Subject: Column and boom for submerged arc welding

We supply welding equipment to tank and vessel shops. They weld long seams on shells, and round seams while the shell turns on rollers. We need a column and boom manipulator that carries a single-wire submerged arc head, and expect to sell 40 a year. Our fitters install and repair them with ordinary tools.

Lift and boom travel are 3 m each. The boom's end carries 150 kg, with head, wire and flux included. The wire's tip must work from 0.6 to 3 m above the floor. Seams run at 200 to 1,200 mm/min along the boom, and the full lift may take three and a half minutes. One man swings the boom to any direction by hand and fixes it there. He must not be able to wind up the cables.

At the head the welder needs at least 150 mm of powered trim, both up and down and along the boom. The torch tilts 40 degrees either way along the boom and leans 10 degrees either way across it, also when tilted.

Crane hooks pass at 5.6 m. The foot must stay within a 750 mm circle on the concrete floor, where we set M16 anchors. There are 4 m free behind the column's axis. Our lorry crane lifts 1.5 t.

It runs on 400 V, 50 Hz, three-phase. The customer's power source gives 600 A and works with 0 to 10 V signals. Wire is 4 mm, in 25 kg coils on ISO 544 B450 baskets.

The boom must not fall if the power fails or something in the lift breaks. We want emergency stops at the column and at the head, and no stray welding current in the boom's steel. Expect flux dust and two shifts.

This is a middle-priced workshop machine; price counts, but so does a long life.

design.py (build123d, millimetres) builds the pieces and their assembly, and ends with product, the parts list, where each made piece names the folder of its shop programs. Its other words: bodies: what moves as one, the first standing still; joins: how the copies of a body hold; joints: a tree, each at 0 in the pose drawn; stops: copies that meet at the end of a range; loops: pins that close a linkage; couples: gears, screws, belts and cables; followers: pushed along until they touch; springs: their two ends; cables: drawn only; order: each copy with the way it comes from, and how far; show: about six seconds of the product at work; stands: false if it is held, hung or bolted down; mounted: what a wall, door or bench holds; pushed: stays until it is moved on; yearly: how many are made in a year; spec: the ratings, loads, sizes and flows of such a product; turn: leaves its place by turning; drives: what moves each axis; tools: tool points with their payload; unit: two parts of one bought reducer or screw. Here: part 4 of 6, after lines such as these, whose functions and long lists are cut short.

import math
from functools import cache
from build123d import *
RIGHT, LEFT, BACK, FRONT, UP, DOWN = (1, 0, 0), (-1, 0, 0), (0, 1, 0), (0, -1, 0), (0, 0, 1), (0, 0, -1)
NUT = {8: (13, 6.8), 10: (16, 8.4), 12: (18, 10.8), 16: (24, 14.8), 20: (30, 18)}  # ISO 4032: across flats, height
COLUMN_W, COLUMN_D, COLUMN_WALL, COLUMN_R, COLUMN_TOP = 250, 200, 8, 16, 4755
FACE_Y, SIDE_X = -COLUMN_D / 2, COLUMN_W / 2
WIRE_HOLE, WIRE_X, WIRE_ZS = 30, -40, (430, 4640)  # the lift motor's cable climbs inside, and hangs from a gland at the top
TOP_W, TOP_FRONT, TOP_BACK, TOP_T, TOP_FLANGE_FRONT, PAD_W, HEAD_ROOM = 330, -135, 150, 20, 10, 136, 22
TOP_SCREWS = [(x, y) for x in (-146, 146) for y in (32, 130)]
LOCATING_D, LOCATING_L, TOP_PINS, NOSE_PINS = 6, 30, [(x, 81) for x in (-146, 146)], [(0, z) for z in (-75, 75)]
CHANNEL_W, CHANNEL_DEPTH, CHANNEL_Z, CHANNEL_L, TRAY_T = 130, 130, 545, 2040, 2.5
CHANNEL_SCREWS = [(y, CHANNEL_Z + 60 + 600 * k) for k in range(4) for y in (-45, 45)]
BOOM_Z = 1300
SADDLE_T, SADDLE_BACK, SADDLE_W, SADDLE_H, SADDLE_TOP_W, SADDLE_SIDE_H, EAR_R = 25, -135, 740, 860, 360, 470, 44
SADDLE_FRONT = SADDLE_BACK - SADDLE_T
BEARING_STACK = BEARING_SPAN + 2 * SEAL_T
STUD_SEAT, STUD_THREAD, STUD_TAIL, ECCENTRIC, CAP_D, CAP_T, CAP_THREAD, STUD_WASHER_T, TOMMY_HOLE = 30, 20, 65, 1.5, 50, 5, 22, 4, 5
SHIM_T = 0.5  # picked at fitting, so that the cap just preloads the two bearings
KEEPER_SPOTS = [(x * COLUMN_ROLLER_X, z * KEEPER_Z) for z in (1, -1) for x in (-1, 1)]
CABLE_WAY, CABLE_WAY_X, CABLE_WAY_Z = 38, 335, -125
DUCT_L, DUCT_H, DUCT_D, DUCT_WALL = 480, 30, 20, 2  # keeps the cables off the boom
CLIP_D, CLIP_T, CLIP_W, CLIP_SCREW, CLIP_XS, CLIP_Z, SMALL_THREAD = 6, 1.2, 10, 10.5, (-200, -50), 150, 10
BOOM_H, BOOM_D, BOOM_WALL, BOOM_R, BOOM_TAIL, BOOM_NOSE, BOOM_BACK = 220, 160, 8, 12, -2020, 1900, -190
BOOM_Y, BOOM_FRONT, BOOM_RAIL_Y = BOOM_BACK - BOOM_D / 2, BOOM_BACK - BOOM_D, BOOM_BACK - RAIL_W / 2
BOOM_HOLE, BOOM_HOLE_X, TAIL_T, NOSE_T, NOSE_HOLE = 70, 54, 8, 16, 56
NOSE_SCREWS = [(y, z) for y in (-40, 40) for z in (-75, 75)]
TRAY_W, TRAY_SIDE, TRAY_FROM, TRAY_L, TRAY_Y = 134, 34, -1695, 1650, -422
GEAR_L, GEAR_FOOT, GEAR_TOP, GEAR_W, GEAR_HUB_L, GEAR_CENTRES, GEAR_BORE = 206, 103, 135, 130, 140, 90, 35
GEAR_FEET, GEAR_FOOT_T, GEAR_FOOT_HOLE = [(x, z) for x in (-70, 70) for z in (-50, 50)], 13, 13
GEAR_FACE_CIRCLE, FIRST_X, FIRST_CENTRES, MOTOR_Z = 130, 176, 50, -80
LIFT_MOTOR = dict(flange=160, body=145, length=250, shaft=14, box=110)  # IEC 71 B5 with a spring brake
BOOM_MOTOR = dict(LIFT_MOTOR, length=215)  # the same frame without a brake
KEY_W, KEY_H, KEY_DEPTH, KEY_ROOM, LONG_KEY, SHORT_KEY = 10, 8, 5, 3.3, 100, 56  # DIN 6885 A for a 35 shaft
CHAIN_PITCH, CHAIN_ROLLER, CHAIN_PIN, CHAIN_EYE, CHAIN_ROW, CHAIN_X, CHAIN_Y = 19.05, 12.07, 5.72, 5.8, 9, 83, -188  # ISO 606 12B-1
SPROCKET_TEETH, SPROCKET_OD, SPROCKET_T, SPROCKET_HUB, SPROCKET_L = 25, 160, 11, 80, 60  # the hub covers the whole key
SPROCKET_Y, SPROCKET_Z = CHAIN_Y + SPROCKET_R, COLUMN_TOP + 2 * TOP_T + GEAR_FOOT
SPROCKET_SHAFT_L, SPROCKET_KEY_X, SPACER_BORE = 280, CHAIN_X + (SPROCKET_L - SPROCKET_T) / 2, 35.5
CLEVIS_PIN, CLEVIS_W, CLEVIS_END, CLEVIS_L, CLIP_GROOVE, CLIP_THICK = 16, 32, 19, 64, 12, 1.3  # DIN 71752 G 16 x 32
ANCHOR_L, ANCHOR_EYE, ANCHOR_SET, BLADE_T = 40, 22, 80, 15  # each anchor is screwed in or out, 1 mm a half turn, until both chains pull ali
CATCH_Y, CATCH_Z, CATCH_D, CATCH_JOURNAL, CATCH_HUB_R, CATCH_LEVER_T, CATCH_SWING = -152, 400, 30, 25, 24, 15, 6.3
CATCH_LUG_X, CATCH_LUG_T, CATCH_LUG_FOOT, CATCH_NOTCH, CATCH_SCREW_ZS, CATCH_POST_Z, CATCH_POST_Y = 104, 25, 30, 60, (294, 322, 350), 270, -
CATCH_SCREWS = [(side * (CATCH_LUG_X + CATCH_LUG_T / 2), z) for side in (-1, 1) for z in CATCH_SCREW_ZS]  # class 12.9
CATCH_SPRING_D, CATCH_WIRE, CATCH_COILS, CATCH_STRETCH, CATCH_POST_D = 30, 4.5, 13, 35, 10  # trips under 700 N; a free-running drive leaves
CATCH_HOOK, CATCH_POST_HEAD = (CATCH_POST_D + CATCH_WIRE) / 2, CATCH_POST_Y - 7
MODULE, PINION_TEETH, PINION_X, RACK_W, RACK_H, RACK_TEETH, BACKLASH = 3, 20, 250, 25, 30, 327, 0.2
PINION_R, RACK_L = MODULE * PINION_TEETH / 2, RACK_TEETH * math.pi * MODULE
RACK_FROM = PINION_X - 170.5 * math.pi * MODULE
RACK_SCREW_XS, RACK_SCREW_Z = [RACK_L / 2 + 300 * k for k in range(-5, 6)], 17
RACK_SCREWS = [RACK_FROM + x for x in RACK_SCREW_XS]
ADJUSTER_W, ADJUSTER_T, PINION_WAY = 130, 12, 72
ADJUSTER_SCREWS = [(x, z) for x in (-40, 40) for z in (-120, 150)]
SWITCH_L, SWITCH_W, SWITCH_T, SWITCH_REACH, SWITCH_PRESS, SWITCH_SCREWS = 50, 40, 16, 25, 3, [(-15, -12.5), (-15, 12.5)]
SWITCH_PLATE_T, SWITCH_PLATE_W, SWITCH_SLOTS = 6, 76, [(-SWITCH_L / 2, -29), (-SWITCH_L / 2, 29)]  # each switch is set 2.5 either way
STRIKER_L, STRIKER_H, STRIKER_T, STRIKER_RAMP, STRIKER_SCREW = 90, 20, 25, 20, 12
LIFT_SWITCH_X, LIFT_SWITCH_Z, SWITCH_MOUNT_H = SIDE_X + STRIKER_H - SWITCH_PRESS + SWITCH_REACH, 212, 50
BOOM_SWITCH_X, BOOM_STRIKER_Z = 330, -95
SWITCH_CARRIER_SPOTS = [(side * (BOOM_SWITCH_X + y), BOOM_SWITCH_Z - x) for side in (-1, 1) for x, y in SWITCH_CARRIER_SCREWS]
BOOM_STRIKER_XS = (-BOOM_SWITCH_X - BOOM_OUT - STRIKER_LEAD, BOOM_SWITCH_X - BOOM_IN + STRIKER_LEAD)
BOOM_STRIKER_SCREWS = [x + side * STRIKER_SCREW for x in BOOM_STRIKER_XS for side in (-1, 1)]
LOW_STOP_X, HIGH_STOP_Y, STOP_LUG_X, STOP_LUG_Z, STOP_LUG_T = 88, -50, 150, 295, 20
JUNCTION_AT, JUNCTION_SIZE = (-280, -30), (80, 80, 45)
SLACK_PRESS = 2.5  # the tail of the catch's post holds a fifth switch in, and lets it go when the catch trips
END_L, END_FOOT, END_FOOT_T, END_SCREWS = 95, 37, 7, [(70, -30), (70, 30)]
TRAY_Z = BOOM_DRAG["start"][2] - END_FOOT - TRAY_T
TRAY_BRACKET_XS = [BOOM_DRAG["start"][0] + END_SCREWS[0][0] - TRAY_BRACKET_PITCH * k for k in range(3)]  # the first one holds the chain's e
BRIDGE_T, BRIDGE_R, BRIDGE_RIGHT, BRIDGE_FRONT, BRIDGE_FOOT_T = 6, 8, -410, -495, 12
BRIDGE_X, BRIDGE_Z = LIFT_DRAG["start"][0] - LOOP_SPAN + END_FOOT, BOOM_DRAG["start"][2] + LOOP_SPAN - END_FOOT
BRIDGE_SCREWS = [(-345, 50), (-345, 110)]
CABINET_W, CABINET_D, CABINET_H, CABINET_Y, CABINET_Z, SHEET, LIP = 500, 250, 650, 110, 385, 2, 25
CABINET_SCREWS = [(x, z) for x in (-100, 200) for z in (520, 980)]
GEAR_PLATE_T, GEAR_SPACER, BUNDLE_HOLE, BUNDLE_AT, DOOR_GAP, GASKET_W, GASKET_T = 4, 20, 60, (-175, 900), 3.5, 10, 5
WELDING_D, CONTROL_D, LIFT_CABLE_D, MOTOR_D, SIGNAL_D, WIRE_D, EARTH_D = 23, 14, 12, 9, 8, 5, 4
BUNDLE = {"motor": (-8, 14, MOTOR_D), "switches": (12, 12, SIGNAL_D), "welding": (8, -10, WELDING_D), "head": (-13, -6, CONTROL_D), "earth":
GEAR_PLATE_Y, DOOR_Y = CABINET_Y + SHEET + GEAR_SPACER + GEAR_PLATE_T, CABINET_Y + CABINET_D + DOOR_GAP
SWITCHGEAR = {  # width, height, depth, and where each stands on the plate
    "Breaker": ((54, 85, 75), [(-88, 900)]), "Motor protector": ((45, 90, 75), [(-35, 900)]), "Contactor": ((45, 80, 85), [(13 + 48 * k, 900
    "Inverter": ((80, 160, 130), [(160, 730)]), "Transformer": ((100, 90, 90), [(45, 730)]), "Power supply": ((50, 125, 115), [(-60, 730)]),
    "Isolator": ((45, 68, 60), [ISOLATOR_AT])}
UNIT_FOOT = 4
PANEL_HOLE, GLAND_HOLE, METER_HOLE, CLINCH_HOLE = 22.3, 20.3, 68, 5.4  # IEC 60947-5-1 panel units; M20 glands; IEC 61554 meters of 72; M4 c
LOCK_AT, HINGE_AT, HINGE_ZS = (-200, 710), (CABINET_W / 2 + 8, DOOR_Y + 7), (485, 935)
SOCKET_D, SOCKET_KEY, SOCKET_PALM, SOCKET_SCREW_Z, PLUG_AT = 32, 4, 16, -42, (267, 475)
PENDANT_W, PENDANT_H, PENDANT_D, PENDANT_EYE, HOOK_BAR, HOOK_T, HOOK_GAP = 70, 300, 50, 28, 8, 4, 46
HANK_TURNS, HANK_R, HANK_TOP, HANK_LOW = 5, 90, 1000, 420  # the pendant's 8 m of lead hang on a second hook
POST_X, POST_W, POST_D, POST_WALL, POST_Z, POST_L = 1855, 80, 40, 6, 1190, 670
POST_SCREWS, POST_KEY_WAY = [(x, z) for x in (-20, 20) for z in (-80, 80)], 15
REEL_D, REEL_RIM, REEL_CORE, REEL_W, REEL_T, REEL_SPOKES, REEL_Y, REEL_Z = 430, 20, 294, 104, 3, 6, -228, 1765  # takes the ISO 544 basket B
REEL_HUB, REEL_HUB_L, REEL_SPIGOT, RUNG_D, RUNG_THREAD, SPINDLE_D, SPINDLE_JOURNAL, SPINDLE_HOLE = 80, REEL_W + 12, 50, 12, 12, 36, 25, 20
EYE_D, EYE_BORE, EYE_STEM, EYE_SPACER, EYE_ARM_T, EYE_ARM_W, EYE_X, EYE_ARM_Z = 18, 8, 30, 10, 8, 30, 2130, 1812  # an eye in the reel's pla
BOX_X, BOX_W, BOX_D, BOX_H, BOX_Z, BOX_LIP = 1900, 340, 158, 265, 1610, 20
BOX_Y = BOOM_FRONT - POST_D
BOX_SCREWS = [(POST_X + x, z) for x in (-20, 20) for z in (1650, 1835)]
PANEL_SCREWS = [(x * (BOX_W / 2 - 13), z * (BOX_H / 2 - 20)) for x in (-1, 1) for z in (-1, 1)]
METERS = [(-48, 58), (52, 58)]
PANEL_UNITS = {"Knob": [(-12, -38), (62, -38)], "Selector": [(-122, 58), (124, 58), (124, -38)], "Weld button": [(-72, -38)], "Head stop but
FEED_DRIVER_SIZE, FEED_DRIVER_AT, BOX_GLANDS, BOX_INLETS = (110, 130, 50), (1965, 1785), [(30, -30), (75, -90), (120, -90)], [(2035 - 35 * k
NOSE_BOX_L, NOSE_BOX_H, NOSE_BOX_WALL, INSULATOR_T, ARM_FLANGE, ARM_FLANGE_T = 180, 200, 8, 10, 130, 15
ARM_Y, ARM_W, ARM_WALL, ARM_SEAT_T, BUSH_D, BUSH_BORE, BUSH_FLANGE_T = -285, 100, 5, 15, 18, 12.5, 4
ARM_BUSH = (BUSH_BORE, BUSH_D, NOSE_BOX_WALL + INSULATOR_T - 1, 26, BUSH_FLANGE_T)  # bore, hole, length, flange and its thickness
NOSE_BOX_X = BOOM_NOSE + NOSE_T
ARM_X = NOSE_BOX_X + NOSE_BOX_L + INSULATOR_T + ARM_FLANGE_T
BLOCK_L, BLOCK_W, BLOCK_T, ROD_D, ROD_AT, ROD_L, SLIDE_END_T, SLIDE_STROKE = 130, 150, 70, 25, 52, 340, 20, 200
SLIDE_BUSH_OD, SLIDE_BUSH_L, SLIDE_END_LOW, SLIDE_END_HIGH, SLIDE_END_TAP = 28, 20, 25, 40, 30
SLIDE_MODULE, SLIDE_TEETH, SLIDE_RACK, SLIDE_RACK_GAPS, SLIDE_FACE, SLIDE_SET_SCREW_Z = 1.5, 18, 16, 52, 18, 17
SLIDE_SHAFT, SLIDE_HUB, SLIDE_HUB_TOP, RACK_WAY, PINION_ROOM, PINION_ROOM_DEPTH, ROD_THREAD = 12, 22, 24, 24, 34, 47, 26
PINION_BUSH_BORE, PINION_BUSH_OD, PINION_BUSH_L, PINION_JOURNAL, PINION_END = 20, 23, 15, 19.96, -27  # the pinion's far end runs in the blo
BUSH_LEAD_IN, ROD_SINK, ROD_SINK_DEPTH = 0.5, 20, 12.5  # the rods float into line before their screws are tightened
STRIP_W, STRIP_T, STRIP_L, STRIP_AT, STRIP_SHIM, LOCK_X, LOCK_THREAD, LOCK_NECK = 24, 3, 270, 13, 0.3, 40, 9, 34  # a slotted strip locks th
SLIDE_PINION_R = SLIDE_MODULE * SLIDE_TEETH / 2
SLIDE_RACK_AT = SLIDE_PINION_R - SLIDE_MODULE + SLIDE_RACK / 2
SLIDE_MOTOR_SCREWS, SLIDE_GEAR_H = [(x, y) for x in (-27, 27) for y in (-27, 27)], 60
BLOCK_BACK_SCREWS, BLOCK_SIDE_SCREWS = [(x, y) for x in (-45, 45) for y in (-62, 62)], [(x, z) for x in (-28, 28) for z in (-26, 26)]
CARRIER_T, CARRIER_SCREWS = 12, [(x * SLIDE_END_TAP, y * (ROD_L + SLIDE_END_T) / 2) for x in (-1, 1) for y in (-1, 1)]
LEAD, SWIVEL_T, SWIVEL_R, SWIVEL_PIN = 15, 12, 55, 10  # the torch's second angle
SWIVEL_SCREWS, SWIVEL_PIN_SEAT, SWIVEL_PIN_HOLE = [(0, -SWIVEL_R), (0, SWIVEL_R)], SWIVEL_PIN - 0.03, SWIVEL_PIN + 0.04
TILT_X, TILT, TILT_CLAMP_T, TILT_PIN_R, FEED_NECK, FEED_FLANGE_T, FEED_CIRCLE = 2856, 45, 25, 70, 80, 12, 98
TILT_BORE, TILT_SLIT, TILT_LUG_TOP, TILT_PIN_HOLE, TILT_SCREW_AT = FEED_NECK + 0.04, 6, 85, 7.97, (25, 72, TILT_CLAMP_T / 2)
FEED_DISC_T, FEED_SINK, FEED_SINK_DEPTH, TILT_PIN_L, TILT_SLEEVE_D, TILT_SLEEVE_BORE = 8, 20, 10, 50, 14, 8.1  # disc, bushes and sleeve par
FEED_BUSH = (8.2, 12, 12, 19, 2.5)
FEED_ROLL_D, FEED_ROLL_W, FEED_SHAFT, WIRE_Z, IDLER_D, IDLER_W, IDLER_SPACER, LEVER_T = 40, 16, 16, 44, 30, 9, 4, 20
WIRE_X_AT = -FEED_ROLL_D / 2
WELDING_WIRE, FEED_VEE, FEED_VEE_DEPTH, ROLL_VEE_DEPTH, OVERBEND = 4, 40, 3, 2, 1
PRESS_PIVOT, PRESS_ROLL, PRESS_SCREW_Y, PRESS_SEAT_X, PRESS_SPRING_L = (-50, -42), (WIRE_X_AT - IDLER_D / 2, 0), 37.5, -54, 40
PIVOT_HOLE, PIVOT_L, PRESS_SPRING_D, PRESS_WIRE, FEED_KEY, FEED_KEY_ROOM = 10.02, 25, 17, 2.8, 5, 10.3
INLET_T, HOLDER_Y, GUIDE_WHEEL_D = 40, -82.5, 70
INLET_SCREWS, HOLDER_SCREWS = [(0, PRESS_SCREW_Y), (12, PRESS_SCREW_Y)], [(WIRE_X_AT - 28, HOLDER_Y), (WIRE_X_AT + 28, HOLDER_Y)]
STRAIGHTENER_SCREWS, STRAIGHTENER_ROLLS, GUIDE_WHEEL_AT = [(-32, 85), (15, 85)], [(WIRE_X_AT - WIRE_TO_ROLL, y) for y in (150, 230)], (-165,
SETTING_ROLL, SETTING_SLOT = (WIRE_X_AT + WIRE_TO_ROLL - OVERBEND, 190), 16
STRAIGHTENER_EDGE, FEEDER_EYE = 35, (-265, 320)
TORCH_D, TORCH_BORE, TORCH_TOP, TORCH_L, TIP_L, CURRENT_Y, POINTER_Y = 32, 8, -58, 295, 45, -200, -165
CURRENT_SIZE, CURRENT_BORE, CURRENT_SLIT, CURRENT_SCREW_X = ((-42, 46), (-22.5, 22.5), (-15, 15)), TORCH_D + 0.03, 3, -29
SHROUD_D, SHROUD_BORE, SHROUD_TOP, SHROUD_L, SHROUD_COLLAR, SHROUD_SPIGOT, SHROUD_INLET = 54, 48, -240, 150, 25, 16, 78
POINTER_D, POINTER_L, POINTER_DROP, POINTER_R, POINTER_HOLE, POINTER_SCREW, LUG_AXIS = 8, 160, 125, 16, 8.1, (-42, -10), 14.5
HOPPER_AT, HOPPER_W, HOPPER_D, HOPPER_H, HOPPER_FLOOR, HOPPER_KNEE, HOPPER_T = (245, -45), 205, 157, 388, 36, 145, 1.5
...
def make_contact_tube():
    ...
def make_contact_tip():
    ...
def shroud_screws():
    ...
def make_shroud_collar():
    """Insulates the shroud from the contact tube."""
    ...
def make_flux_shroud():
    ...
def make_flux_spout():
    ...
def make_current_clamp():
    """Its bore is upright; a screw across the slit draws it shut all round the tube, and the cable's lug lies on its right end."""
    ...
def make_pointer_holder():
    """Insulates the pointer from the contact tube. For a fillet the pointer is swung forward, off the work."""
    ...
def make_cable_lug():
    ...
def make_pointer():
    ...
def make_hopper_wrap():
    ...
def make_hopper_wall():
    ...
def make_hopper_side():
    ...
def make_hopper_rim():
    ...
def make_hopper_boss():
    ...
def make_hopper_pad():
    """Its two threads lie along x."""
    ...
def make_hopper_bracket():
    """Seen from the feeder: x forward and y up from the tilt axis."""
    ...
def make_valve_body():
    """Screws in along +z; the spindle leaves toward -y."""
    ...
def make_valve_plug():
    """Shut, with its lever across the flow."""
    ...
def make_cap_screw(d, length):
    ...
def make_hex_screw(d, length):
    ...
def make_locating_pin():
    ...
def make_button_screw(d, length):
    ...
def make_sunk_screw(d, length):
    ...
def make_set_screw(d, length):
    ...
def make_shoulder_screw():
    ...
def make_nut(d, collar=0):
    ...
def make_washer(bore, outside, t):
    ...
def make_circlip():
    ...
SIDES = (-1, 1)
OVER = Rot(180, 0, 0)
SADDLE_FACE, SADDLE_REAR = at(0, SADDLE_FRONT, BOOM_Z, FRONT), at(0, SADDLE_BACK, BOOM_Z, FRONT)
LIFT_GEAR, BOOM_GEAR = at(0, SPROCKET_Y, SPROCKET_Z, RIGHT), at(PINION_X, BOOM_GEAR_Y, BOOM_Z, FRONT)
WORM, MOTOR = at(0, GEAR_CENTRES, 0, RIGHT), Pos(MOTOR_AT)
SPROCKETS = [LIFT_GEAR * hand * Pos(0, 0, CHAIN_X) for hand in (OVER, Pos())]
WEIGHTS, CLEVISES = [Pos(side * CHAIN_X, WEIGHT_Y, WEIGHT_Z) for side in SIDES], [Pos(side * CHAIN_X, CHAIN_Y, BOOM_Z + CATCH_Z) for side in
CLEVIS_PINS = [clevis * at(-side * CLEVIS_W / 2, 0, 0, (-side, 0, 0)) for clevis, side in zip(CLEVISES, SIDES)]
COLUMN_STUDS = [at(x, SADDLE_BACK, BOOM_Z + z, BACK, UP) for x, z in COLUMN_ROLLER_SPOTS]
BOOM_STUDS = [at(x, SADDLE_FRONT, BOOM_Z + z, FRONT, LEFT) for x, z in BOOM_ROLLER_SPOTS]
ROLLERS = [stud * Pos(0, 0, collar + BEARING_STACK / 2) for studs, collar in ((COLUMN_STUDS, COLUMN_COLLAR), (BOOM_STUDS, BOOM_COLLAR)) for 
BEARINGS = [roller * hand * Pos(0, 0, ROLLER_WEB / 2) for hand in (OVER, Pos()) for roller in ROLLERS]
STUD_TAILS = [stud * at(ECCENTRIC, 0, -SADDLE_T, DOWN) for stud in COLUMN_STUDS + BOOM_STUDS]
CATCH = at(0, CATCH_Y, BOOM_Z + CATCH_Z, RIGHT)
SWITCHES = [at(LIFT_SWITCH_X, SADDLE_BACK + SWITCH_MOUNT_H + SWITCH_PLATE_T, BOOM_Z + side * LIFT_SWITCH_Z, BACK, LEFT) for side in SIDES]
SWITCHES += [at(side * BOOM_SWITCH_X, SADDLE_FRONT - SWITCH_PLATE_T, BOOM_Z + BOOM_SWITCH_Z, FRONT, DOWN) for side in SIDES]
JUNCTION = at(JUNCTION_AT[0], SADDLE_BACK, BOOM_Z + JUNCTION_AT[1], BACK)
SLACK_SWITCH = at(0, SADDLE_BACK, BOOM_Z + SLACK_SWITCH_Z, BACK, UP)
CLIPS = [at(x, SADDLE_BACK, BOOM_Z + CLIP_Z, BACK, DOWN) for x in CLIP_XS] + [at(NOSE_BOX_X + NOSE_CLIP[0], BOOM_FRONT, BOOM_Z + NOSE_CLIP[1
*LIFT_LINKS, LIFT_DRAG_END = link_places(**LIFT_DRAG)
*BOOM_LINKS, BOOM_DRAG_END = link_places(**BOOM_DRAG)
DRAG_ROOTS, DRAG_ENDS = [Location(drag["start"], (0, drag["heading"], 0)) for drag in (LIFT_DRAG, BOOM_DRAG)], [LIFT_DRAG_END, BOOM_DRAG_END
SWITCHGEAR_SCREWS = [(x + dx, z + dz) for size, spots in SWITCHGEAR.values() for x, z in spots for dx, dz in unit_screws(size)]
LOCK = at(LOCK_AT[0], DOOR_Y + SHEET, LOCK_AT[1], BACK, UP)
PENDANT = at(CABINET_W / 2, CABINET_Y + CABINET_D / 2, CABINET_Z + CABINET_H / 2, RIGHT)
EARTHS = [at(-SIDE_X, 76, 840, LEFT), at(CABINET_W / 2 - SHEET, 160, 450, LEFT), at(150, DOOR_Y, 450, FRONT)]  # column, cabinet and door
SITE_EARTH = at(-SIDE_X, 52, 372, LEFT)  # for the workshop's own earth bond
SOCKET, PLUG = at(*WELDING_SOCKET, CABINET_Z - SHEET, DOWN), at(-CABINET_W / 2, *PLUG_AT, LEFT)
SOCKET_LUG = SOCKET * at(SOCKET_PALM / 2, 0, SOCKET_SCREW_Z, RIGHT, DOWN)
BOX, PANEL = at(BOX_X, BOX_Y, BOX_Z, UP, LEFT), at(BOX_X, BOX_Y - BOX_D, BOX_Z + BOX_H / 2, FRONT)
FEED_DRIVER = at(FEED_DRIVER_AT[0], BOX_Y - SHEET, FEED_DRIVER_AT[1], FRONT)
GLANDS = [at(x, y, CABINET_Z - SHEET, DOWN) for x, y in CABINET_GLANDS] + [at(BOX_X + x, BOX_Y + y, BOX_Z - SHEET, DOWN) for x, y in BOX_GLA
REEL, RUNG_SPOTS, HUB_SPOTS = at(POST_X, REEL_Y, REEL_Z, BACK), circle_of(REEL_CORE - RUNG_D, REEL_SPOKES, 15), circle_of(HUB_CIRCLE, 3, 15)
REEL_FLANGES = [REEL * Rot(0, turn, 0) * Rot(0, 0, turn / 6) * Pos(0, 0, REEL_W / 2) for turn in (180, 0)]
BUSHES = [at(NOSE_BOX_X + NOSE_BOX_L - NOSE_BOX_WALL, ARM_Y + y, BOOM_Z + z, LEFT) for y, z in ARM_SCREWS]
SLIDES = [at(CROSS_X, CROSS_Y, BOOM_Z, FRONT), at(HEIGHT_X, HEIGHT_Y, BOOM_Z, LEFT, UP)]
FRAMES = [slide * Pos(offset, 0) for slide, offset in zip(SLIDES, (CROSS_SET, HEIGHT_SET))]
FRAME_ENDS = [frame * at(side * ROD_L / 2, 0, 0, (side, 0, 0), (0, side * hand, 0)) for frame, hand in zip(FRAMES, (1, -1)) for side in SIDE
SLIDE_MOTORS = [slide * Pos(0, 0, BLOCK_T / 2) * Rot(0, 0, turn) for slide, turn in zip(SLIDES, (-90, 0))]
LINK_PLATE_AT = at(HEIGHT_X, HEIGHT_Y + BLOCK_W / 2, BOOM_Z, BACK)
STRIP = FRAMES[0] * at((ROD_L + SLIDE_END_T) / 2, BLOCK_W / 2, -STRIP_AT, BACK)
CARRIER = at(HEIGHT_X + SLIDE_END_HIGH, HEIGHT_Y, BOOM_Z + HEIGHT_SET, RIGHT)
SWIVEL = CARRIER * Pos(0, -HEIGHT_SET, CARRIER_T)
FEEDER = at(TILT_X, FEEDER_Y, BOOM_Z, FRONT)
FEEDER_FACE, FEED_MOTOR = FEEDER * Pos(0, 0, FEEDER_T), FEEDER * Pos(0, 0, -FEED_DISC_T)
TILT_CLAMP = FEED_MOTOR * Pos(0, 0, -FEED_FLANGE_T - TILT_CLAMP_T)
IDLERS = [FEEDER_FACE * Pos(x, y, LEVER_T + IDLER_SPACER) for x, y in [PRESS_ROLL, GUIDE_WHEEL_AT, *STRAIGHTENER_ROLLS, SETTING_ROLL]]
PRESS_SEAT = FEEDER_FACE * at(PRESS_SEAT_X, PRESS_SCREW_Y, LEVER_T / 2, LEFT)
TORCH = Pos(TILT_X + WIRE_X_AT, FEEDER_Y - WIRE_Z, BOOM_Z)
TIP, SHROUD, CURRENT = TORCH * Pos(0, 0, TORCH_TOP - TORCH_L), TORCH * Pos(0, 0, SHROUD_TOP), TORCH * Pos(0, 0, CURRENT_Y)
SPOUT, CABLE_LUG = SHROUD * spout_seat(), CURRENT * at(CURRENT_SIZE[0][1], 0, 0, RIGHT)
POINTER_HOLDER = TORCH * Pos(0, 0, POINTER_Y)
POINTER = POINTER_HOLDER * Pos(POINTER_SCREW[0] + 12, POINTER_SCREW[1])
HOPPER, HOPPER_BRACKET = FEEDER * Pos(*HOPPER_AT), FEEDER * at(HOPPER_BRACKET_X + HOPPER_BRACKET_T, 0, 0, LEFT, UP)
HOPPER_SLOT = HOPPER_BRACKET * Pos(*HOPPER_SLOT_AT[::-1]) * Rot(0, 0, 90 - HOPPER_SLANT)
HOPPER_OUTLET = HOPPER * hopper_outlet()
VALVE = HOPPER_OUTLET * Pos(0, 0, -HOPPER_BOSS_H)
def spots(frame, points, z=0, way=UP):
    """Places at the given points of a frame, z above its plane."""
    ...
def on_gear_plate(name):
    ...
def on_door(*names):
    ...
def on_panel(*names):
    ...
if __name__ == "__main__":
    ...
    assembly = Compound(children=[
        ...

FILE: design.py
        *[at(-SIDE_X - TRAY_T, y, z, LEFT) * make_button_screw(6, 10) for y, z in CHANNEL_SCREWS],  # Channel screw
        at(WIRE_X, -FACE_Y, WIRE_ZS[0], BACK) * make_grommet(WIRE_HOLE, COLUMN_WALL, [(0, 0, LIFT_CABLE_D)]),  # Column grommet-1
        at(WIRE_X, -FACE_Y, WIRE_ZS[1], BACK) * make_gland(),  # Column gland-1
        at(BUNDLE_AT[0], CHANNEL_W / 2, BUNDLE_AT[1], BACK) * make_grommet(BUNDLE_HOLE, TRAY_T),  # Channel grommet-1

        Pos(0, 0, COLUMN_TOP) * make_top_plate(),  # Top plate-1
        *[Pos(x, y, COLUMN_TOP + TOP_T) * make_cap_screw(12, 40) for x, y in TOP_SCREWS],  # Top screw
        *[place * make_locating_pin() for place in spots(Pos(), TOP_PINS, COLUMN_TOP - TOP_T) + spots(at(BOOM_NOSE, BOOM_Y, BOOM_Z, RIGHT), NOSE_PINS)],  # Locating pin
        Pos(0, SPROCKET_Y, COLUMN_TOP + TOP_T) * make_gearbox_pad(),  # Gearbox pad-1
        *[LIFT_GEAR * at(x, -GEAR_FOOT - TOP_T, z, FRONT) * make_cap_screw(12, 45) for x, z in GEAR_FEET],  # Gearbox screw
        *[LIFT_GEAR * at(x, GEAR_FOOT_T - GEAR_FOOT, z, BACK) * make_nut(12) for x, z in GEAR_FEET],  # Gearbox nut
        LIFT_GEAR * make_gearbox_case(LIFT_MOTOR),  # Lift gearbox-1
        LIFT_GEAR * make_gearbox_wheel(),  # Lift wheel-1
        LIFT_GEAR * WORM * make_gearbox_worm(),  # Lift worm-1
        LIFT_GEAR * MOTOR * Rot(0, 0, 90) * make_motor_stator(**LIFT_MOTOR),  # Lift stator-1
        LIFT_GEAR * MOTOR * make_motor_rotor(**LIFT_MOTOR),  # Lift rotor-1
        LIFT_GEAR * MOTOR * make_motor_cowl(**LIFT_MOTOR),  # Lift cowl-1
        LIFT_GEAR * MOTOR * Pos(0, 0, 0.55 * LIFT_MOTOR["body"] - LIFT_MOTOR["length"]) * make_motor_brake(),  # Lift brake-1
        LIFT_GEAR * make_sprocket_shaft(),  # Sprocket shaft-1
        *[gear * key_seat(0) * make_key(LONG_KEY) for gear in (LIFT_GEAR, BOOM_GEAR)],  # Long key
        *[LIFT_GEAR * key_seat(side * SPROCKET_KEY_X) * make_key(SHORT_KEY) for side in SIDES],  # Short key
        *[sprocket * Pos(0, 0, GEAR_HUB_L / 2 - CHAIN_X) * make_sprocket_spacer() for sprocket in SPROCKETS],  # Sprocket spacer
        *[sprocket * make_sprocket() for sprocket in SPROCKETS],  # Sprocket
        *[sprocket * at(GEAR_BORE / 2 - KEY_DEPTH + KEY_H + 16, 0, SPROCKET_L / 2, RIGHT) * make_set_screw(8, 16) for sprocket in SPROCKETS],  # Sprocket set screw
        *[weight * at(0, 0, 0, RIGHT) * make_tail_weight() for weight in WEIGHTS],  # Tail weight
        *[clevis * make_clevis() for clevis in CLEVISES],  # Clevis
        *[pin * make_clevis_pin() for pin in CLEVIS_PINS],  # Clevis pin
        *[pin * Pos(0, 0, -CLEVIS_W - 0.22 - CLIP_THICK) * make_e_clip() for pin in CLEVIS_PINS],  # Clevis clip
        *[clevis * Pos(0, 0, CLEVIS_L) * make_thin_nut(16, NUT[16][0], 8) for clevis in CLEVISES],  # Anchor nut
        *[clevis * Pos(0, 0, ANCHOR_SET) * make_chain_anchor() for clevis in CLEVISES],  # Chain anchor
        *[eye * make_chain_end_link() for eye in WEIGHTS + [clevis * Pos(0, 0, ANCHOR_SET + ANCHOR_EYE) for clevis in CLEVISES]],  # Chain end link

        SADDLE_REAR * make_saddle_plate(),  # Saddle plate-1
        Pos(STOP_LUG_X, SADDLE_BACK, BOOM_Z + STOP_LUG_Z) * make_stop_lug(),  # Stop lug-1
        at(0, SADDLE_FRONT - DUCT_D / 2, BOOM_Z + CABLE_WAY_Z, RIGHT) * make_cable_duct(),  # Cable duct-1
        *[at(side * DUCT_L / 2, SADDLE_FRONT - DUCT_D / 2, BOOM_Z + CABLE_WAY_Z, (side, 0, 0)) * make_duct_bush() for side in SIDES],  # Duct bush
        *[switch * at(-SWITCH_L / 2, 0, -SWITCH_PLATE_T - SWITCH_MOUNT_H / 2, BACK, LEFT) * make_switch_mount() for switch in SWITCHES[:2]],  # Switch mount
        *[stud * make_column_stud() for stud in COLUMN_STUDS],  # Column stud
        *[stud * make_boom_stud() for stud in BOOM_STUDS],  # Boom stud
        *[tail * make_washer(21, 60, STUD_WASHER_T) for tail in STUD_TAILS],  # Stud washer
        *[tail * Pos(0, 0, STUD_WASHER_T) * make_nut(STUD_THREAD, 6) for tail in STUD_TAILS],  # Stud nut
        *[roller * make_roller() for roller in ROLLERS],  # Roller
        *[bearing * make_bearing_cup() for bearing in BEARINGS],  # Bearing cup
        *[bearing * make_bearing_cone() for bearing in BEARINGS],  # Bearing cone
        *[bearing * make_bearing_seal() for bearing in BEARINGS],  # Bearing seal
        *[roller * Pos(0, 0, BEARING_STACK / 2 - SHIM_T) * make_washer(12, 18, SHIM_T) for roller in ROLLERS],  # Cap shim
        *[place * Pos(0, 0, BEARING_STACK / 2) * make_end_cap() for place in ROLLERS + [BOOM_GEAR * OVER * Pos(0, 0, (GEAR_HUB_L - BEARING_STACK) / 2)]],  # End cap
        *[place * Pos(0, 0, BEARING_STACK / 2 + CAP_T) * make_cap_screw(10, 25) for place in ROLLERS + [BOOM_GEAR * OVER * Pos(0, 0, (GEAR_HUB_L - BEARING_STACK) / 2)]],  # End cap screw
        *[Pos(x, SADDLE_BACK, BOOM_Z + z) * Rot(0, 180 * (x < 0), 0) * make_keeper() for x, z in KEEPER_SPOTS],  # Keeper
        *[place * make_cap_screw(16, 50) for place in spots(SADDLE_FACE, KEEPER_SPOTS)],  # Keeper screw
        CATCH * make_catch_shaft(),  # Catch shaft-1
        CATCH * Pos(0, 0, -CHAIN_X) * make_pawl(),  # Pawl-1
        CATCH * Pos(0, 0, CHAIN_X) * make_catch_lever(),  # Catch lever-1
        *[CATCH * Pos(0, 0, x) * make_catch_lug() for x, _ in CATCH_SCREWS[::len(CATCH_SCREW_ZS)]],  # Catch lug
        *[place * make_cap_screw(12, 50) for place in spots(SADDLE_FACE, CATCH_SCREWS, CATCH_LUG_FOOT)],  # Catch screw
        at(0, CATCH_POST_HEAD, BOOM_Z + CATCH_Z, FRONT) * make_hex_screw(CATCH_POST_D, 80),  # Catch post-1
        at(0, CATCH_POST_HEAD, BOOM_Z + CATCH_POST_Z, FRONT) * make_hex_screw(CATCH_POST_D, 60),  # Spring post-1
        *[at(0, y, BOOM_Z + z, FRONT) * make_nut(CATCH_POST_D) for y, z in ((CATCH_Y - CATCH_D / 2, CATCH_Z), (SADDLE_FRONT, CATCH_POST_Z))],  # Spring post nut
        Pos(0, CATCH_POST_Y, BOOM_Z + CATCH_POST_Z - CATCH_HOOK) * make_catch_spring(),  # Catch spring-1
        *[switch * Pos(0, 0, -SWITCH_PLATE_T) * make_switch_plate() for switch in SWITCHES[:2]],  # Switch plate
        *[place * make_washer(6.4, 12, 1.6) for switch in SWITCHES[:2] for place in spots(switch, SWITCH_SLOTS)],  # Switch plate washer
        *[place * make_button_screw(6, 16) for switch in SWITCHES[:2] for place in spots(switch, SWITCH_SLOTS, 1.6)],  # Switch plate screw
        *[switch * Pos(0, 0, -SWITCH_PLATE_T / 2) * hand * make_switch_carrier() for switch, hand in zip(SWITCHES[2:], (OVER, Pos()))],  # Switch carrier
        *[place * make_washer(6.4, 17, 3) for place in spots(SADDLE_REAR, SWITCH_CARRIER_SPOTS, 0, DOWN)],  # Switch carrier washer
        *[place * make_cap_screw(6, 35) for place in spots(SADDLE_REAR, SWITCH_CARRIER_SPOTS, -3, DOWN)],  # Switch carrier screw
        *[place * make_grommet(CABLE_WAY, SADDLE_T) for place in spots(SADDLE_FACE, [(side * CABLE_WAY_X, CABLE_WAY_Z) for side in SIDES])],  # Saddle grommet
        *[switch * make_limit_switch() for switch in SWITCHES + [SLACK_SWITCH]],  # Limit switch
        *[switch * make_switch_plunger() for switch in SWITCHES + [SLACK_SWITCH * Pos(-SLACK_PRESS, 0)]],  # Switch plunger
        *[place * make_cap_screw(4, 20) for switch in SWITCHES for place in spots(switch, SWITCH_SCREWS, SWITCH_T)],  # Switch screw
        *[place * make_cap_screw(4, 25) for place in spots(SLACK_SWITCH, SWITCH_SCREWS, SWITCH_T)],  # Slack switch screw
        *[clip * make_cable_clip() for clip in CLIPS],  # Cable clip
        *[clip * Pos(CLIP_SCREW, 0, 2 * CLIP_T) * make_button_screw(4, 10) for clip in CLIPS],  # Clip screw
        JUNCTION * make_switchgear(JUNCTION_SIZE),  # Junction box-1
        *[place * make_cap_screw(4, 12) for place in spots(JUNCTION, unit_screws(JUNCTION_SIZE), UNIT_FOOT)],  # Junction screw
        SADDLE_REAR * Pos(PINION_X, 0, -ADJUSTER_T) * make_adjuster_plate(),  # Adjuster plate-1
        *[place * make_washer(10.5, 20, 2) for place in spots(SADDLE_REAR * Pos(PINION_X, 0), ADJUSTER_SCREWS, -ADJUSTER_T, DOWN)],  # Adjuster washer
        *[place * make_cap_screw(10, 35) for place in spots(SADDLE_REAR * Pos(PINION_X, 0), ADJUSTER_SCREWS, -ADJUSTER_T - 2, DOWN)],  # Adjuster screw
        *[place * make_sunk_screw(10, 25) for place in spots(BOOM_GEAR, circle_of(GEAR_FACE_CIRCLE, 4, 45), GEAR_HUB_L / 2 + ADJUSTER_T)],  # Boom gearbox screw
        BOOM_GEAR * make_gearbox_case(BOOM_MOTOR),  # Boom gearbox-1
        BOOM_GEAR * make_gearbox_wheel(),  # Boom wheel-1
        BOOM_GEAR * WORM * make_gearbox_worm(),  # Boom worm-1
        BOOM_GEAR * MOTOR * make_motor_stator(**BOOM_MOTOR),  # Boom stator-1
        BOOM_GEAR * MOTOR * make_motor_rotor(**BOOM_MOTOR),  # Boom rotor-1
        BOOM_GEAR * MOTOR * make_motor_cowl(**BOOM_MOTOR),  # Boom cowl-1
        BOOM_GEAR * make_boom_pinion(),  # Boom pinion-1
        Pos(BRIDGE_X, 0, BRIDGE_Z) * make_bridge(),  # Bridge-1
        SADDLE_REAR * Pos(0, 0, -BRIDGE_FOOT_T) * make_bridge_foot(),  # Bridge foot-1
        *[place * make_cap_screw(10, 35) for place in spots(SADDLE_REAR, BRIDGE_SCREWS, -BRIDGE_FOOT_T, DOWN)],  # Bridge screw

        *[link * make_drag_link() for link in LIFT_LINKS + BOOM_LINKS],  # Drag link
        *[root * make_drag_end(-1) for root in DRAG_ROOTS],  # Drag chain root
        *[end * make_drag_end(1) for end in DRAG_ENDS],  # Drag chain end
        *[end * screw * make_button_screw(6, 16) for ends, way in ((DRAG_ROOTS, -1), (DRAG_ENDS, 1)) for end in ends for screw in end_screws(way, END_FOOT_T - END_FOOT)],  # Drag chain screw

        Pos(0, BOOM_Y, BOOM_Z) * make_boom(),  # Boom-1
        *[at(BOOM_TAIL, BOOM_RAIL_Y, BOOM_Z + side * BOOM_H / 2, (0, 0, side)) * make_boom_rail() for side in SIDES],  # Boom rail
        at(BOOM_TAIL, BOOM_Y, BOOM_Z, LEFT) * make_tail_plate(),  # Tail plate-1
        at(BOOM_NOSE, BOOM_Y, BOOM_Z, RIGHT) * make_nose_plate(),  # Nose plate-1
        at(RACK_FROM, BOOM_BACK, BOOM_Z + PINION_R, BACK) * make_boom_rack(),  # Boom rack-1
        *[at(x, BOOM_BACK + RACK_W, BOOM_Z + PINION_R + RACK_SCREW_Z, BACK) * make_sunk_screw(8, 35) for x in RACK_SCREWS],  # Rack screw
        *[at(x, BOOM_BACK, BOOM_Z + BOOM_STRIKER_Z, BACK, LEFT) * make_boom_striker() for x in BOOM_STRIKER_XS],  # Boom striker
        *[at(x, BOOM_BACK + STRIKER_T, BOOM_Z + BOOM_STRIKER_Z + STRIKER_H / 2, BACK) * make_sunk_screw(6, 35) for x in BOOM_STRIKER_SCREWS],  # Striker screw
        *[at(x, TRAY_Y, TRAY_Z, RIGHT) * make_tray_bracket() for x in TRAY_BRACKET_XS],  # Tray bracket
        Pos(TRAY_FROM, TRAY_Y, TRAY_Z) * make_boom_tray(),  # Boom tray-1
        *[Pos(x, TRAY_Y + y, TRAY_Z + TRAY_T) * make_button_screw(6, 16) for x in TRAY_BRACKET_XS[1:] for _, y in END_SCREWS],  # Tray screw
        at(BOOM_HOLE_X, BOOM_FRONT, BOOM_Z, FRONT) * make_grommet(BOOM_HOLE, BOOM_WALL),  # Boom grommet-1

        Pos(0, CABINET_Y, CABINET_Z) * make_cabinet_shell(),  # Cabinet shell-1
        Pos(0, CABINET_Y, CABINET_Z + CABINET_H) * make_cabinet_roof(),  # Cabinet roof-1
        Pos(0, CABINET_Y, CABINET_Z - SHEET) * make_cabinet_floor(),  # Cabinet floor-1
        *[at(0, CABINET_Y + CABINET_D, CABINET_Z + z, FRONT) * make_cabinet_lip() for z in (LIP / 2, CABINET_H - LIP / 2)],  # Cabinet lip
        *[place * make_earth_stud() for place in EARTHS[1:]],  # Earth stud
        EARTHS[0] * make_washer(6.4, 12, 2),  # Earth lug-1
        SITE_EARTH * make_washer(6.4, 12, 1.6),  # Earth washer-1
        *[place * make_button_screw(6, 10) for place in (EARTHS[0] * Pos(0, 0, 2), SITE_EARTH * Pos(0, 0, 1.6))],  # Earth screw
        at(0, DOOR_Y, CABINET_Z + CABINET_H / 2, FRONT) * make_door_gasket(),  # Door gasket-1
        *[at(x, CABINET_Y + SHEET, z, BACK) * make_standoff() for x, z in CABINET_SCREWS],  # Cabinet standoff
        at(0, GEAR_PLATE_Y, 0, FRONT) * make_gear_plate(),  # Gear plate-1
        *[at(x, GEAR_PLATE_Y, z, BACK) * make_cap_screw(8, 16) for x, z in CABINET_SCREWS],  # Cabinet screw
        *[place * make_switchgear(SWITCHGEAR["Breaker"][0]) for place in on_gear_plate("Breaker")],  # Breaker
        *[place * make_switchgear(SWITCHGEAR["Motor protector"][0]) for place in on_gear_plate("Motor protector")],  # Motor protector
        *[place * make_switchgear(SWITCHGEAR["Contactor"][0]) for place in on_gear_plate("Contactor")],  # Contactor
        *[place * make_switchgear(SWITCHGEAR["Safety relay"][0]) for place in on_gear_plate("Safety relay")],  # Safety relay
        *[place * make_switchgear(SWITCHGEAR["Inverter"][0]) for place in on_gear_plate("Inverter")],  # Inverter
        *[place * make_switchgear(SWITCHGEAR["Transformer"][0]) for place in on_gear_plate("Transformer")],  # Transformer
        *[place * make_switchgear(SWITCHGEAR["Power supply"][0]) for place in on_gear_plate("Power supply")],  # Power supply
        *[place * make_switchgear(SWITCHGEAR["Terminal strip"][0]) for place in on_gear_plate("Terminal strip")],  # Terminal strip
        *[place * make_isolator() for place in on_gear_plate("Isolator")],  # Isolator
        *[at(x, GEAR_PLATE_Y + UNIT_FOOT, z, BACK) * make_cap_screw(4, 8) for x, z in SWITCHGEAR_SCREWS],  # Switchgear screw
        at(BUNDLE_AT[0], CABINET_Y, BUNDLE_AT[1], FRONT) * make_grommet(BUNDLE_HOLE, SHEET, BUNDLE.values()),  # Cabinet grommet-1
        at(WIRE_X, CABINET_Y, WIRE_ZS[0], FRONT) * make_grommet(WIRE_HOLE, SHEET, [(0, 0, LIFT_CABLE_D)]),  # Small grommet-1
        *[gland * make_gland() for gland in GLANDS],  # Gland
        *[gland * at(0, 0, -SHEET, DOWN) * make_thin_nut(20, 24) for gland in GLANDS],  # Gland nut
        SOCKET * make_welding_socket(),  # Welding socket-1
        SOCKET * at(0, 0, -SHEET, DOWN) * make_thin_nut(SOCKET_D, 41, 10),  # Socket nut-1
        PLUG * make_grommet(GLAND_HOLE, SHEET, blind=True),  # Blind grommet-1
        *[Pos(*HINGE_AT, z) * make_hinge_leaf() for z in HINGE_ZS],  # Hinge pin leaf
        *[Pos(*HINGE_AT, z) * make_hinge_door_leaf() for z in HINGE_ZS],  # Hinge door leaf
        at(0, DOOR_Y + SHEET, CABINET_Z + CABINET_H / 2, FRONT) * make_cabinet_door(),  # Cabinet door-1
        LOCK * make_lock_body(),  # Lock body-1
        LOCK * make_lock_knob(),  # Lock knob-1
        LOCK * make_lock_tongue(),  # Lock tongue-1
        LOCK * at(0, 0, -16, DOWN) * make_cap_screw(5, 10),  # Lock screw-1
        LOCK * at(0, 0, -SHEET, DOWN) * make_thin_nut(22, 27),  # Lock nut-1
        *[place * make_panel_unit("lamp") for place in on_door("Power lamp")],  # Power lamp
        *[place * make_panel_unit("button") for place in on_door("Push button") + on_panel("Weld button")],  # Push button
        *[place * make_panel_unit("stop") for place in on_door("Stop button") + on_panel("Head stop button")],  # Stop button
        *[place * make_panel_unit("isolator") for place in on_door("Isolator handle")],  # Isolator handle
        *[place * Pos(0, 0, -SHEET) * make_isolator_coupling() for place in on_door("Isolator handle")],  # Isolator coupling
        *[place * make_meter() for place in spots(PANEL, METERS, SHEET)],  # Meter
        *[place * make_panel_unit("knob") for place in on_panel("Knob")],  # Knob
        *[place * make_panel_unit("selector") for place in on_panel("Selector")],  # Selector
        *[place * Pos(0, 0, -SHEET) * make_contact_block() for place in on_door("Power lamp", "Push button", "Stop button") + on_panel(*PANEL_UNITS)],  # Contact block
        *[PENDANT * at(0, z, 0, LEFT, UP) * make_pendant_hook() for z in (PENDANT_H / 2 + PENDANT_EYE, HANK_TOP - PENDANT.position.Z)],  # Pendant hook
        PENDANT * make_pendant(),  # Pendant-1

        Pos(POST_X, BOOM_FRONT - POST_D / 2, POST_Z) * make_post(),  # Post-1
        *[at(POST_X + x, BOOM_FRONT - POST_WALL, BOOM_Z + z, FRONT) * make_cap_screw(8, 16) for x, z in POST_SCREWS],  # Post screw
        at(POST_X, BOOM_FRONT, REEL_Z, BACK) * make_spindle(),  # Spindle-1
        Pos(POST_X, BOOM_FRONT, EYE_ARM_Z) * make_eye_arm(),  # Eye arm-1
        Pos(EYE_X, REEL_Y, EYE_ARM_Z + EYE_ARM_T) * make_washer(8.4, 18, EYE_SPACER),  # Eye spacer-1
        *[place * make_wire_eye() for place in (Pos(EYE_X, REEL_Y, EYE_ARM_Z + EYE_ARM_T + EYE_SPACER), FEEDER_FACE * Pos(*FEEDER_EYE, LEVER_T))],  # Wire eye
        *[place * make_nut(8) for place in (at(EYE_X, REEL_Y, EYE_ARM_Z, DOWN), FEEDER_FACE * at(*FEEDER_EYE, 0, DOWN))],  # Eye nut
        REEL * make_reel_hub(),  # Reel hub-1
        *[flange * make_reel_flange() for flange in REEL_FLANGES],  # Reel flange
        *[place * make_reel_rung() for place in spots(REEL, RUNG_SPOTS)],  # Reel rung
        *[place * make_button_screw(6, 16) for place in spots(REEL_FLANGES[0], HUB_SPOTS, REEL_T)],  # Hub screw
        *[place * make_hand_screw(6, 12, 32) for place in spots(REEL_FLANGES[1], RUNG_SPOTS[::2], REEL_T)],  # Reel knob
        REEL * Pos(0, 0, REEL_HUB_L / 2) * make_washer(17, 30, 3),  # Reel washer-1
        REEL * Pos(0, 0, REEL_HUB_L / 2 + 3) * make_washer(17, 30, 0.5),  # Reel wave washer-1
        REEL * Pos(0, 0, REEL_HUB_L / 2 + 3.6) * make_nut(16, 4.8),  # Reel nut-1
        BOX * make_box_shell(),  # Box shell-1

        BOX * Pos(0, 0, BOX_H) * make_box_roof(),  # Box roof-1
        BOX * Pos(0, 0, -SHEET) * make_box_floor(),  # Box floor-1
        *[place * make_clinch_nut() for place in spots(PANEL, PANEL_SCREWS, -SHEET, DOWN) + spots(FEED_DRIVER, unit_screws(FEED_DRIVER_SIZE), -SHEET, DOWN)],  # Clinch nut
        *[at(x, BOX_Y - SHEET, z, FRONT) * make_button_screw(6, 10) for x, z in BOX_SCREWS],  # Box screw
        FEED_DRIVER * make_switchgear(FEED_DRIVER_SIZE),  # Feed driver-1
        *[place * make_cap_screw(4, 8) for place in spots(FEED_DRIVER, unit_screws(FEED_DRIVER_SIZE), UNIT_FOOT)],  # Driver screw
        PANEL * make_box_panel(),  # Box panel-1
        *[place * make_button_screw(4, 8) for place in spots(PANEL, PANEL_SCREWS, SHEET)],  # Panel screw

        Pos(NOSE_BOX_X, BOOM_Y, BOOM_Z) * make_nose_box(),  # Nose box-1
        *[at(NOSE_BOX_X + NOSE_BOX_WALL, BOOM_Y + y, BOOM_Z + z, RIGHT) * make_cap_screw(12, 25) for y, z in NOSE_SCREWS],  # Nose screw
        at(NOSE_BOX_X + NOSE_BOX_L, ARM_Y, BOOM_Z, RIGHT) * make_insulator(),  # Insulator-1
        at(NOSE_BOX_X + NOSE_BOX_WALL, ARM_Y, BOOM_Z, RIGHT) * make_grommet(NOSE_HOLE, NOSE_BOX_WALL + NOSE_T),  # Nose grommet-1
        at(NOSE_BOX_X + NOSE_BOX_L - NOSE_BOX_WALL, ARM_Y, BOOM_Z, LEFT) * make_grommet(NOSE_HOLE, NOSE_BOX_WALL + INSULATOR_T + ARM_FLANGE_T),  # Arm grommet-1
        *[bush * make_insulating_bush(*ARM_BUSH) for bush in BUSHES],  # Insulating bush
        *[bush * Pos(0, 0, BUSH_FLANGE_T) * make_washer(13, 24, 2.5) for bush in BUSHES],  # Arm washer
        *[bush * Pos(0, 0, BUSH_FLANGE_T + 2.5) * make_cap_screw(12, 40) for bush in BUSHES],  # Arm screw
        at(ARM_X - ARM_FLANGE_T, ARM_Y, BOOM_Z, RIGHT) * make_arm_flange(),  # Arm flange-1
        at(ARM_X, ARM_Y, BOOM_Z, RIGHT) * make_arm(),  # Arm-1
        SLIDES[0] * Pos(0, 0, -BLOCK_T / 2 - ARM_SEAT_T) * make_arm_seat(),  # Arm seat-1
        *[place * make_cap_screw(8, 25) for place in spots(SLIDES[0], BLOCK_BACK_SCREWS, -BLOCK_T / 2 - ARM_SEAT_T, DOWN)],  # Seat screw
        *[slide * make_slide_block() for slide in SLIDES],  # Slide block
        *[slide * at(side * BLOCK_L / 2, y, 0, (side, 0, 0)) * make_flanged_bush(ROD_D, SLIDE_BUSH_OD, SLIDE_BUSH_L, 35) for slide in SLIDES for side in SIDES for y in (-ROD_AT, ROD_AT)],  # Slide bush
        *[slide * Pos(0, 0, BLOCK_T / 2 - PINION_ROOM_DEPTH) * make_flanged_bush(PINION_BUSH_BORE, PINION_BUSH_OD, PINION_BUSH_L, 30) for slide in SLIDES],  # Pinion bush
        *[frame * at(0, y, 0, RIGHT) * make_slide_rod() for frame in FRAMES for y in (-ROD_AT, ROD_AT)],  # Slide rod
        *[frame * Pos(0, -SLIDE_PINION_R) * make_slide_rack() for frame in FRAMES],  # Slide rack
        *[end * make_slide_end() for end in FRAME_ENDS],  # Slide end
        *[end * Pos(x, 0, SLIDE_END_T - ROD_SINK_DEPTH) * make_cap_screw(12, 30) for end in FRAME_ENDS for x in (-ROD_AT, ROD_AT)],  # Rod screw
        *[frame * at(side * (ROD_L / 2 + SLIDE_END_T), -SLIDE_RACK_AT, 0, (side, 0, 0)) * make_sunk_screw(8, 35) for frame in FRAMES for side in SIDES],  # Slide rack screw
        *[motor * make_slide_gearmotor() for motor in SLIDE_MOTORS],  # Slide gearbox
        *[motor * make_slide_motor_can() for motor in SLIDE_MOTORS],  # Slide motor
        *[slide * Pos(0, 0, BLOCK_T / 2) * make_slide_motor_shaft() for slide in SLIDES],  # Slide motor shaft
        *[slide * make_slide_pinion() for slide in SLIDES],  # Slide pinion
        *[slide * at(0, 10, SLIDE_SET_SCREW_Z, BACK) * make_set_screw(5, 5) for slide in SLIDES],  # Pinion set screw
        *[place * make_cap_screw(6, 70) for motor in SLIDE_MOTORS for place in spots(motor, SLIDE_MOTOR_SCREWS, SLIDE_GEAR_H)],  # Slide motor screw
        LINK_PLATE_AT * make_link_plate(),  # Link plate-1
        *[LINK_PLATE_AT * Pos(z, x, CARRIER_T) * make_cap_screw(8, 25) for x, z in BLOCK_SIDE_SCREWS],  # Link plate screw
        STRIP * make_washer(6.1, 12, STRIP_SHIM),  # Strip shim-1
        STRIP * Pos(0, 0, STRIP_SHIM) * make_lock_strip(),  # Lock strip-1
        *[place * Pos(0, 0, STRIP_SHIM + STRIP_T + gap) * make_hand_screw(6, 10, 32, LOCK_NECK) for place, gap in ((SLIDES[0] * at(LOCK_X, BLOCK_W / 2, -STRIP_AT, BACK), 0.4), (STRIP, 0))],  # Slide knob
        CARRIER * make_carrier_plate(),  # Carrier plate-1
        *[place * make_cap_screw(8, 25) for place in spots(CARRIER, CARRIER_SCREWS, CARRIER_T)],  # Carrier screw
        SWIVEL * Pos(0, 0, -CARRIER_T) * make_washer(0, SWIVEL_PIN, CARRIER_T + SWIVEL_T),  # Swivel pin-1
        SWIVEL * make_swivel_plate(),  # Swivel plate-1
        *[place * make_washer(10.5, 20, 2) for place in spots(SWIVEL, SWIVEL_SCREWS, SWIVEL_T)],  # Swivel washer
        *[place * make_cap_screw(10, 25) for place in spots(SWIVEL, SWIVEL_SCREWS, SWIVEL_T + 2)],  # Swivel screw
        TILT_CLAMP * make_tilt_clamp(),  # Tilt clamp-1
        TILT_CLAMP * at(*TILT_SCREW_AT, RIGHT) * make_cap_screw(10, 50),  # Tilt screw-1

        FEED_MOTOR * make_feed_motor(),  # Feed motor-1
        FEEDER * make_feed_shaft(),  # Feed shaft-1
        TILT_CLAMP * at(0, 0, -0.15, DOWN) * make_circlip(),  # Circlip-1
        FEEDER * make_feeder_plate(),  # Feeder plate-1
        FEEDER * make_feeder_insulator(),  # Feeder insulator-1
        *[place * make_insulating_bush(*FEED_BUSH) for place in spots(FEEDER_FACE, circle_of(FEED_CIRCLE, 4, 45), -FEED_SINK_DEPTH)],  # Feeder bush
        *[place * make_button_screw(8, 25) for place in spots(FEEDER_FACE, circle_of(FEED_CIRCLE, 4, 45), FEED_BUSH[-1] - FEED_SINK_DEPTH)],  # Feed motor screw
        FEEDER_FACE * at(0, -TILT_PIN_R, 0, DOWN) * make_washer(0, 8, TILT_PIN_L),  # Tilt pin-1
        FEEDER * Pos(0, -TILT_PIN_R) * make_tilt_sleeve(),  # Tilt sleeve-1
        FEEDER * Pos(0, 0, WIRE_Z) * make_feed_roll(),  # Feed roll-1
        FEEDER * Pos(0, 0, WIRE_Z + FEED_ROLL_W / 2) * make_washer(6.6, 22, 2),  # Feed washer-1
        FEEDER * Pos(0, 0, WIRE_Z + FEED_ROLL_W / 2 + 2) * make_cap_screw(6, 12),  # Feed roll screw-1
        FEEDER_FACE * make_pressure_arm(),  # Pressure arm-1
        FEEDER_FACE * Pos(*PRESS_PIVOT, LEVER_T) * make_washer(10.5, 16, IDLER_SPACER),  # Pivot spacer-1
        FEEDER_FACE * Pos(*PRESS_PIVOT, PIVOT_L) * make_shoulder_screw(),  # Pivot screw-1
        PRESS_SEAT * make_pressure_spring(),  # Pressure spring-1
        PRESS_SEAT * Pos(0, 0, PRESS_SPRING_L) * make_hand_screw(8, 80, 63),  # Pressure knob-1
        FEEDER_FACE * make_inlet_guide(),  # Inlet guide-1
        *[place * make_cap_screw(6, 50) for place in spots(FEEDER_FACE, INLET_SCREWS, INLET_T)],  # Inlet screw
        FEEDER_FACE * make_straightener(),  # Straightener-1
        *[place * make_cap_screw(8, 35) for place in spots(FEEDER_FACE, STRAIGHTENER_SCREWS, LEVER_T)],  # Straightener screw
        *[idler * OVER * make_washer(10.5, 16, IDLER_SPACER) for idler in IDLERS],  # Idler spacer
        IDLERS[0] * make_idler_inner_ring(),  # Pressure roll inner ring-1
        IDLERS[0] * make_idler(),  # Pressure roll-1
        IDLERS[1] * make_idler(GUIDE_WHEEL_D, vee=3),  # Guide wheel-1
        IDLERS[1] * make_idler_inner_ring(),  # Guide wheel inner ring-1
        *[idler * make_idler(vee=ROLL_VEE_DEPTH) for idler in IDLERS[2:]],  # Straightening roll
        *[idler * make_idler_inner_ring() for idler in IDLERS[2:]],  # Straightening inner ring
        *[idler * Pos(0, 0, IDLER_W) * make_cap_screw(10, 30) for idler in IDLERS[:-1]],  # Idler screw
        IDLERS[-1] * Pos(0, 0, IDLER_W) * make_cap_screw(10, 45),  # Setting screw-1
        FEEDER_FACE * at(*SETTING_ROLL, 0, DOWN) * make_washer(10.5, 20, 2),  # Setting washer-1
        FEEDER_FACE * at(*SETTING_ROLL, -2, DOWN) * make_nut(10),  # Setting nut-1
        FEEDER_FACE * at(SETTING_ROLL[0] + 5 + 60, SETTING_ROLL[1], LEVER_T / 2, RIGHT) * make_hand_screw(8, 60, 32),  # Setting knob-1
        FEEDER_FACE * Pos(WIRE_X_AT, HOLDER_Y) * make_torch_holder(),  # Torch holder-1
        *[place * make_cap_screw(8, 30) for place in spots(FEEDER, HOLDER_SCREWS, 0, DOWN)],  # Holder screw
        *[TORCH * at(0, -TORCH_D / 2 - 20, z, FRONT) * make_hand_screw(8, 20, 32) for z in (HOLDER_Y, SHROUD_TOP - SHROUD_COLLAR / 2)],  # Torch knob
        TORCH * Pos(0, 0, TORCH_TOP) * make_contact_tube(),  # Contact tube-1
        TIP * make_contact_tip(),  # Contact tip-1
        CURRENT * make_current_clamp(),  # Current clamp-1
        CURRENT * at(CURRENT_SCREW_X, CURRENT_SIZE[1][0], 0, FRONT) * make_cap_screw(10, 40),  # Current screw-1
        *[lug * make_cable_lug() for lug in (CABLE_LUG, SOCKET_LUG)],  # Cable lug
        CABLE_LUG * Pos(0, 0, 5) * make_cap_screw(10, 20),  # Lug screw-1
        SOCKET_LUG * Pos(0, 0, 5) * make_cap_screw(10, 35),  # Lug bolt-1
        SOCKET_LUG * at(0, 0, -SOCKET_PALM, DOWN) * make_nut(10),  # Lug nut-1
        POINTER_HOLDER * make_pointer_holder(),  # Pointer holder-1
        POINTER_HOLDER * at(TORCH_D / 2 + 10, 0, 0, RIGHT) * make_set_screw(8, 10),  # Holder set screw-1
        POINTER * make_pointer(),  # Pointer-1
        POINTER_HOLDER * Pos(*POINTER_SCREW, POINTER_D / 2 + 10) * make_hand_screw(5, 10, 25),  # Pointer knob-1
        SHROUD * make_shroud_collar(),  # Shroud collar-1
        SHROUD * make_flux_shroud(),  # Flux shroud-1
        *[SHROUD * place * make_button_screw(4, 8) for place in shroud_screws()],  # Shroud screw
        SPOUT * make_flux_spout(),  # Flux spout-1
        HOPPER * make_hopper_wrap(),  # Hopper wrap-1
        HOPPER * at(0, 0, 0, LEFT, UP) * make_hopper_wall(),  # Hopper wall-1
        *[HOPPER * Pos(0, 0, z) * make_hopper_side() for z in (-HOPPER_D / 2 - HOPPER_T, HOPPER_D / 2)],  # Hopper side
        HOPPER * at(HOPPER_W / 2, HOPPER_H, 0, BACK) * make_hopper_rim(),  # Hopper rim-1
        HOPPER_OUTLET * make_hopper_boss(),  # Hopper boss-1
        HOPPER_SLOT * Pos(0, 0, -HOPPER_BRACKET_T) * make_hopper_pad(),  # Hopper pad-1
        HOPPER_BRACKET * make_hopper_bracket(),  # Hopper bracket-1
        *[HOPPER_SLOT * Pos(x, 0, HOPPER_BRACKET_T) * make_washer(8.4, 16, 1.6) for x in (0, HOPPER_PITCH)],  # Hopper washer
        *[HOPPER_SLOT * Pos(x, 0, HOPPER_BRACKET_T + 1.6) * make_hand_screw(8, 20, 32) for x in (0, HOPPER_PITCH)],  # Hopper knob
        VALVE * make_valve_body(),  # Valve body-1
        VALVE * make_valve_plug(),  # Valve plug-1
    ])


# ---- The product

S235, S355, DC01, C45, ALLOY, WEAR = "mild steel S235", "structural steel S355", "steel DC01", "steel C45", "alloy steel 42CrMo4", "wear steel 450 HB"
TOOL_STEEL, SHAFT_STEEL, STAINLESS = "tool steel O1", "hardened shaft steel", "stainless steel 304"
ALUMINIUM, ACETAL, PHENOLIC, COPPER, BRASS = "aluminium 6061-T6", "acetal (POM)", "phenolic laminate", "copper", "brass C360"
BLUE, SAGE, TURQUOISE, DARK, SILVER = "#1f7ff0 paint", "#a7b4ac paint", "#4fdcf5 paint", "#45435c paint", "#c8ccd6 paint"
STEEL, GROUND, ZINC, BLACK, DRAG_GREY, BROWN = "steel", "ground steel", "zinc steel", "blackened steel", "#a8acc0 plastic", "brown plastic"

MADE = {  # count, material, finish
    "Base plate": (1, S235, BLUE), "Base ring": (1, S235, BLUE), "Foot plate": (1, S235, BLUE), "Column": (1, S355, BLUE), "Gusset": (8, S235, BLUE), "Clamp lug": (4, S235, BLUE),
    "Column rail": (2, C45, STEEL), "Safety rack": (2, WEAR, BLUE), "Peg": (6, S235, DARK), "Lift striker": (2, S235, BLUE), "Cabinet bar": (2, S235, BLUE), "Top flange": (1, S235, BLUE),
    "Stop block": (5, S235, BLUE), "Cable channel": (1, DC01, DARK), "Chain stand": (1, S235, DARK), "Top plate": (1, S235, BLUE), "Gearbox pad": (1, S235, BLUE),
    "Sprocket shaft": (1, ALLOY, STEEL), "Sprocket spacer": (2, S235, BLACK), "Sprocket": (2, C45, BLACK), "Tail weight": (2, S235, DARK), "Stop arm": (1, S355, BLUE),
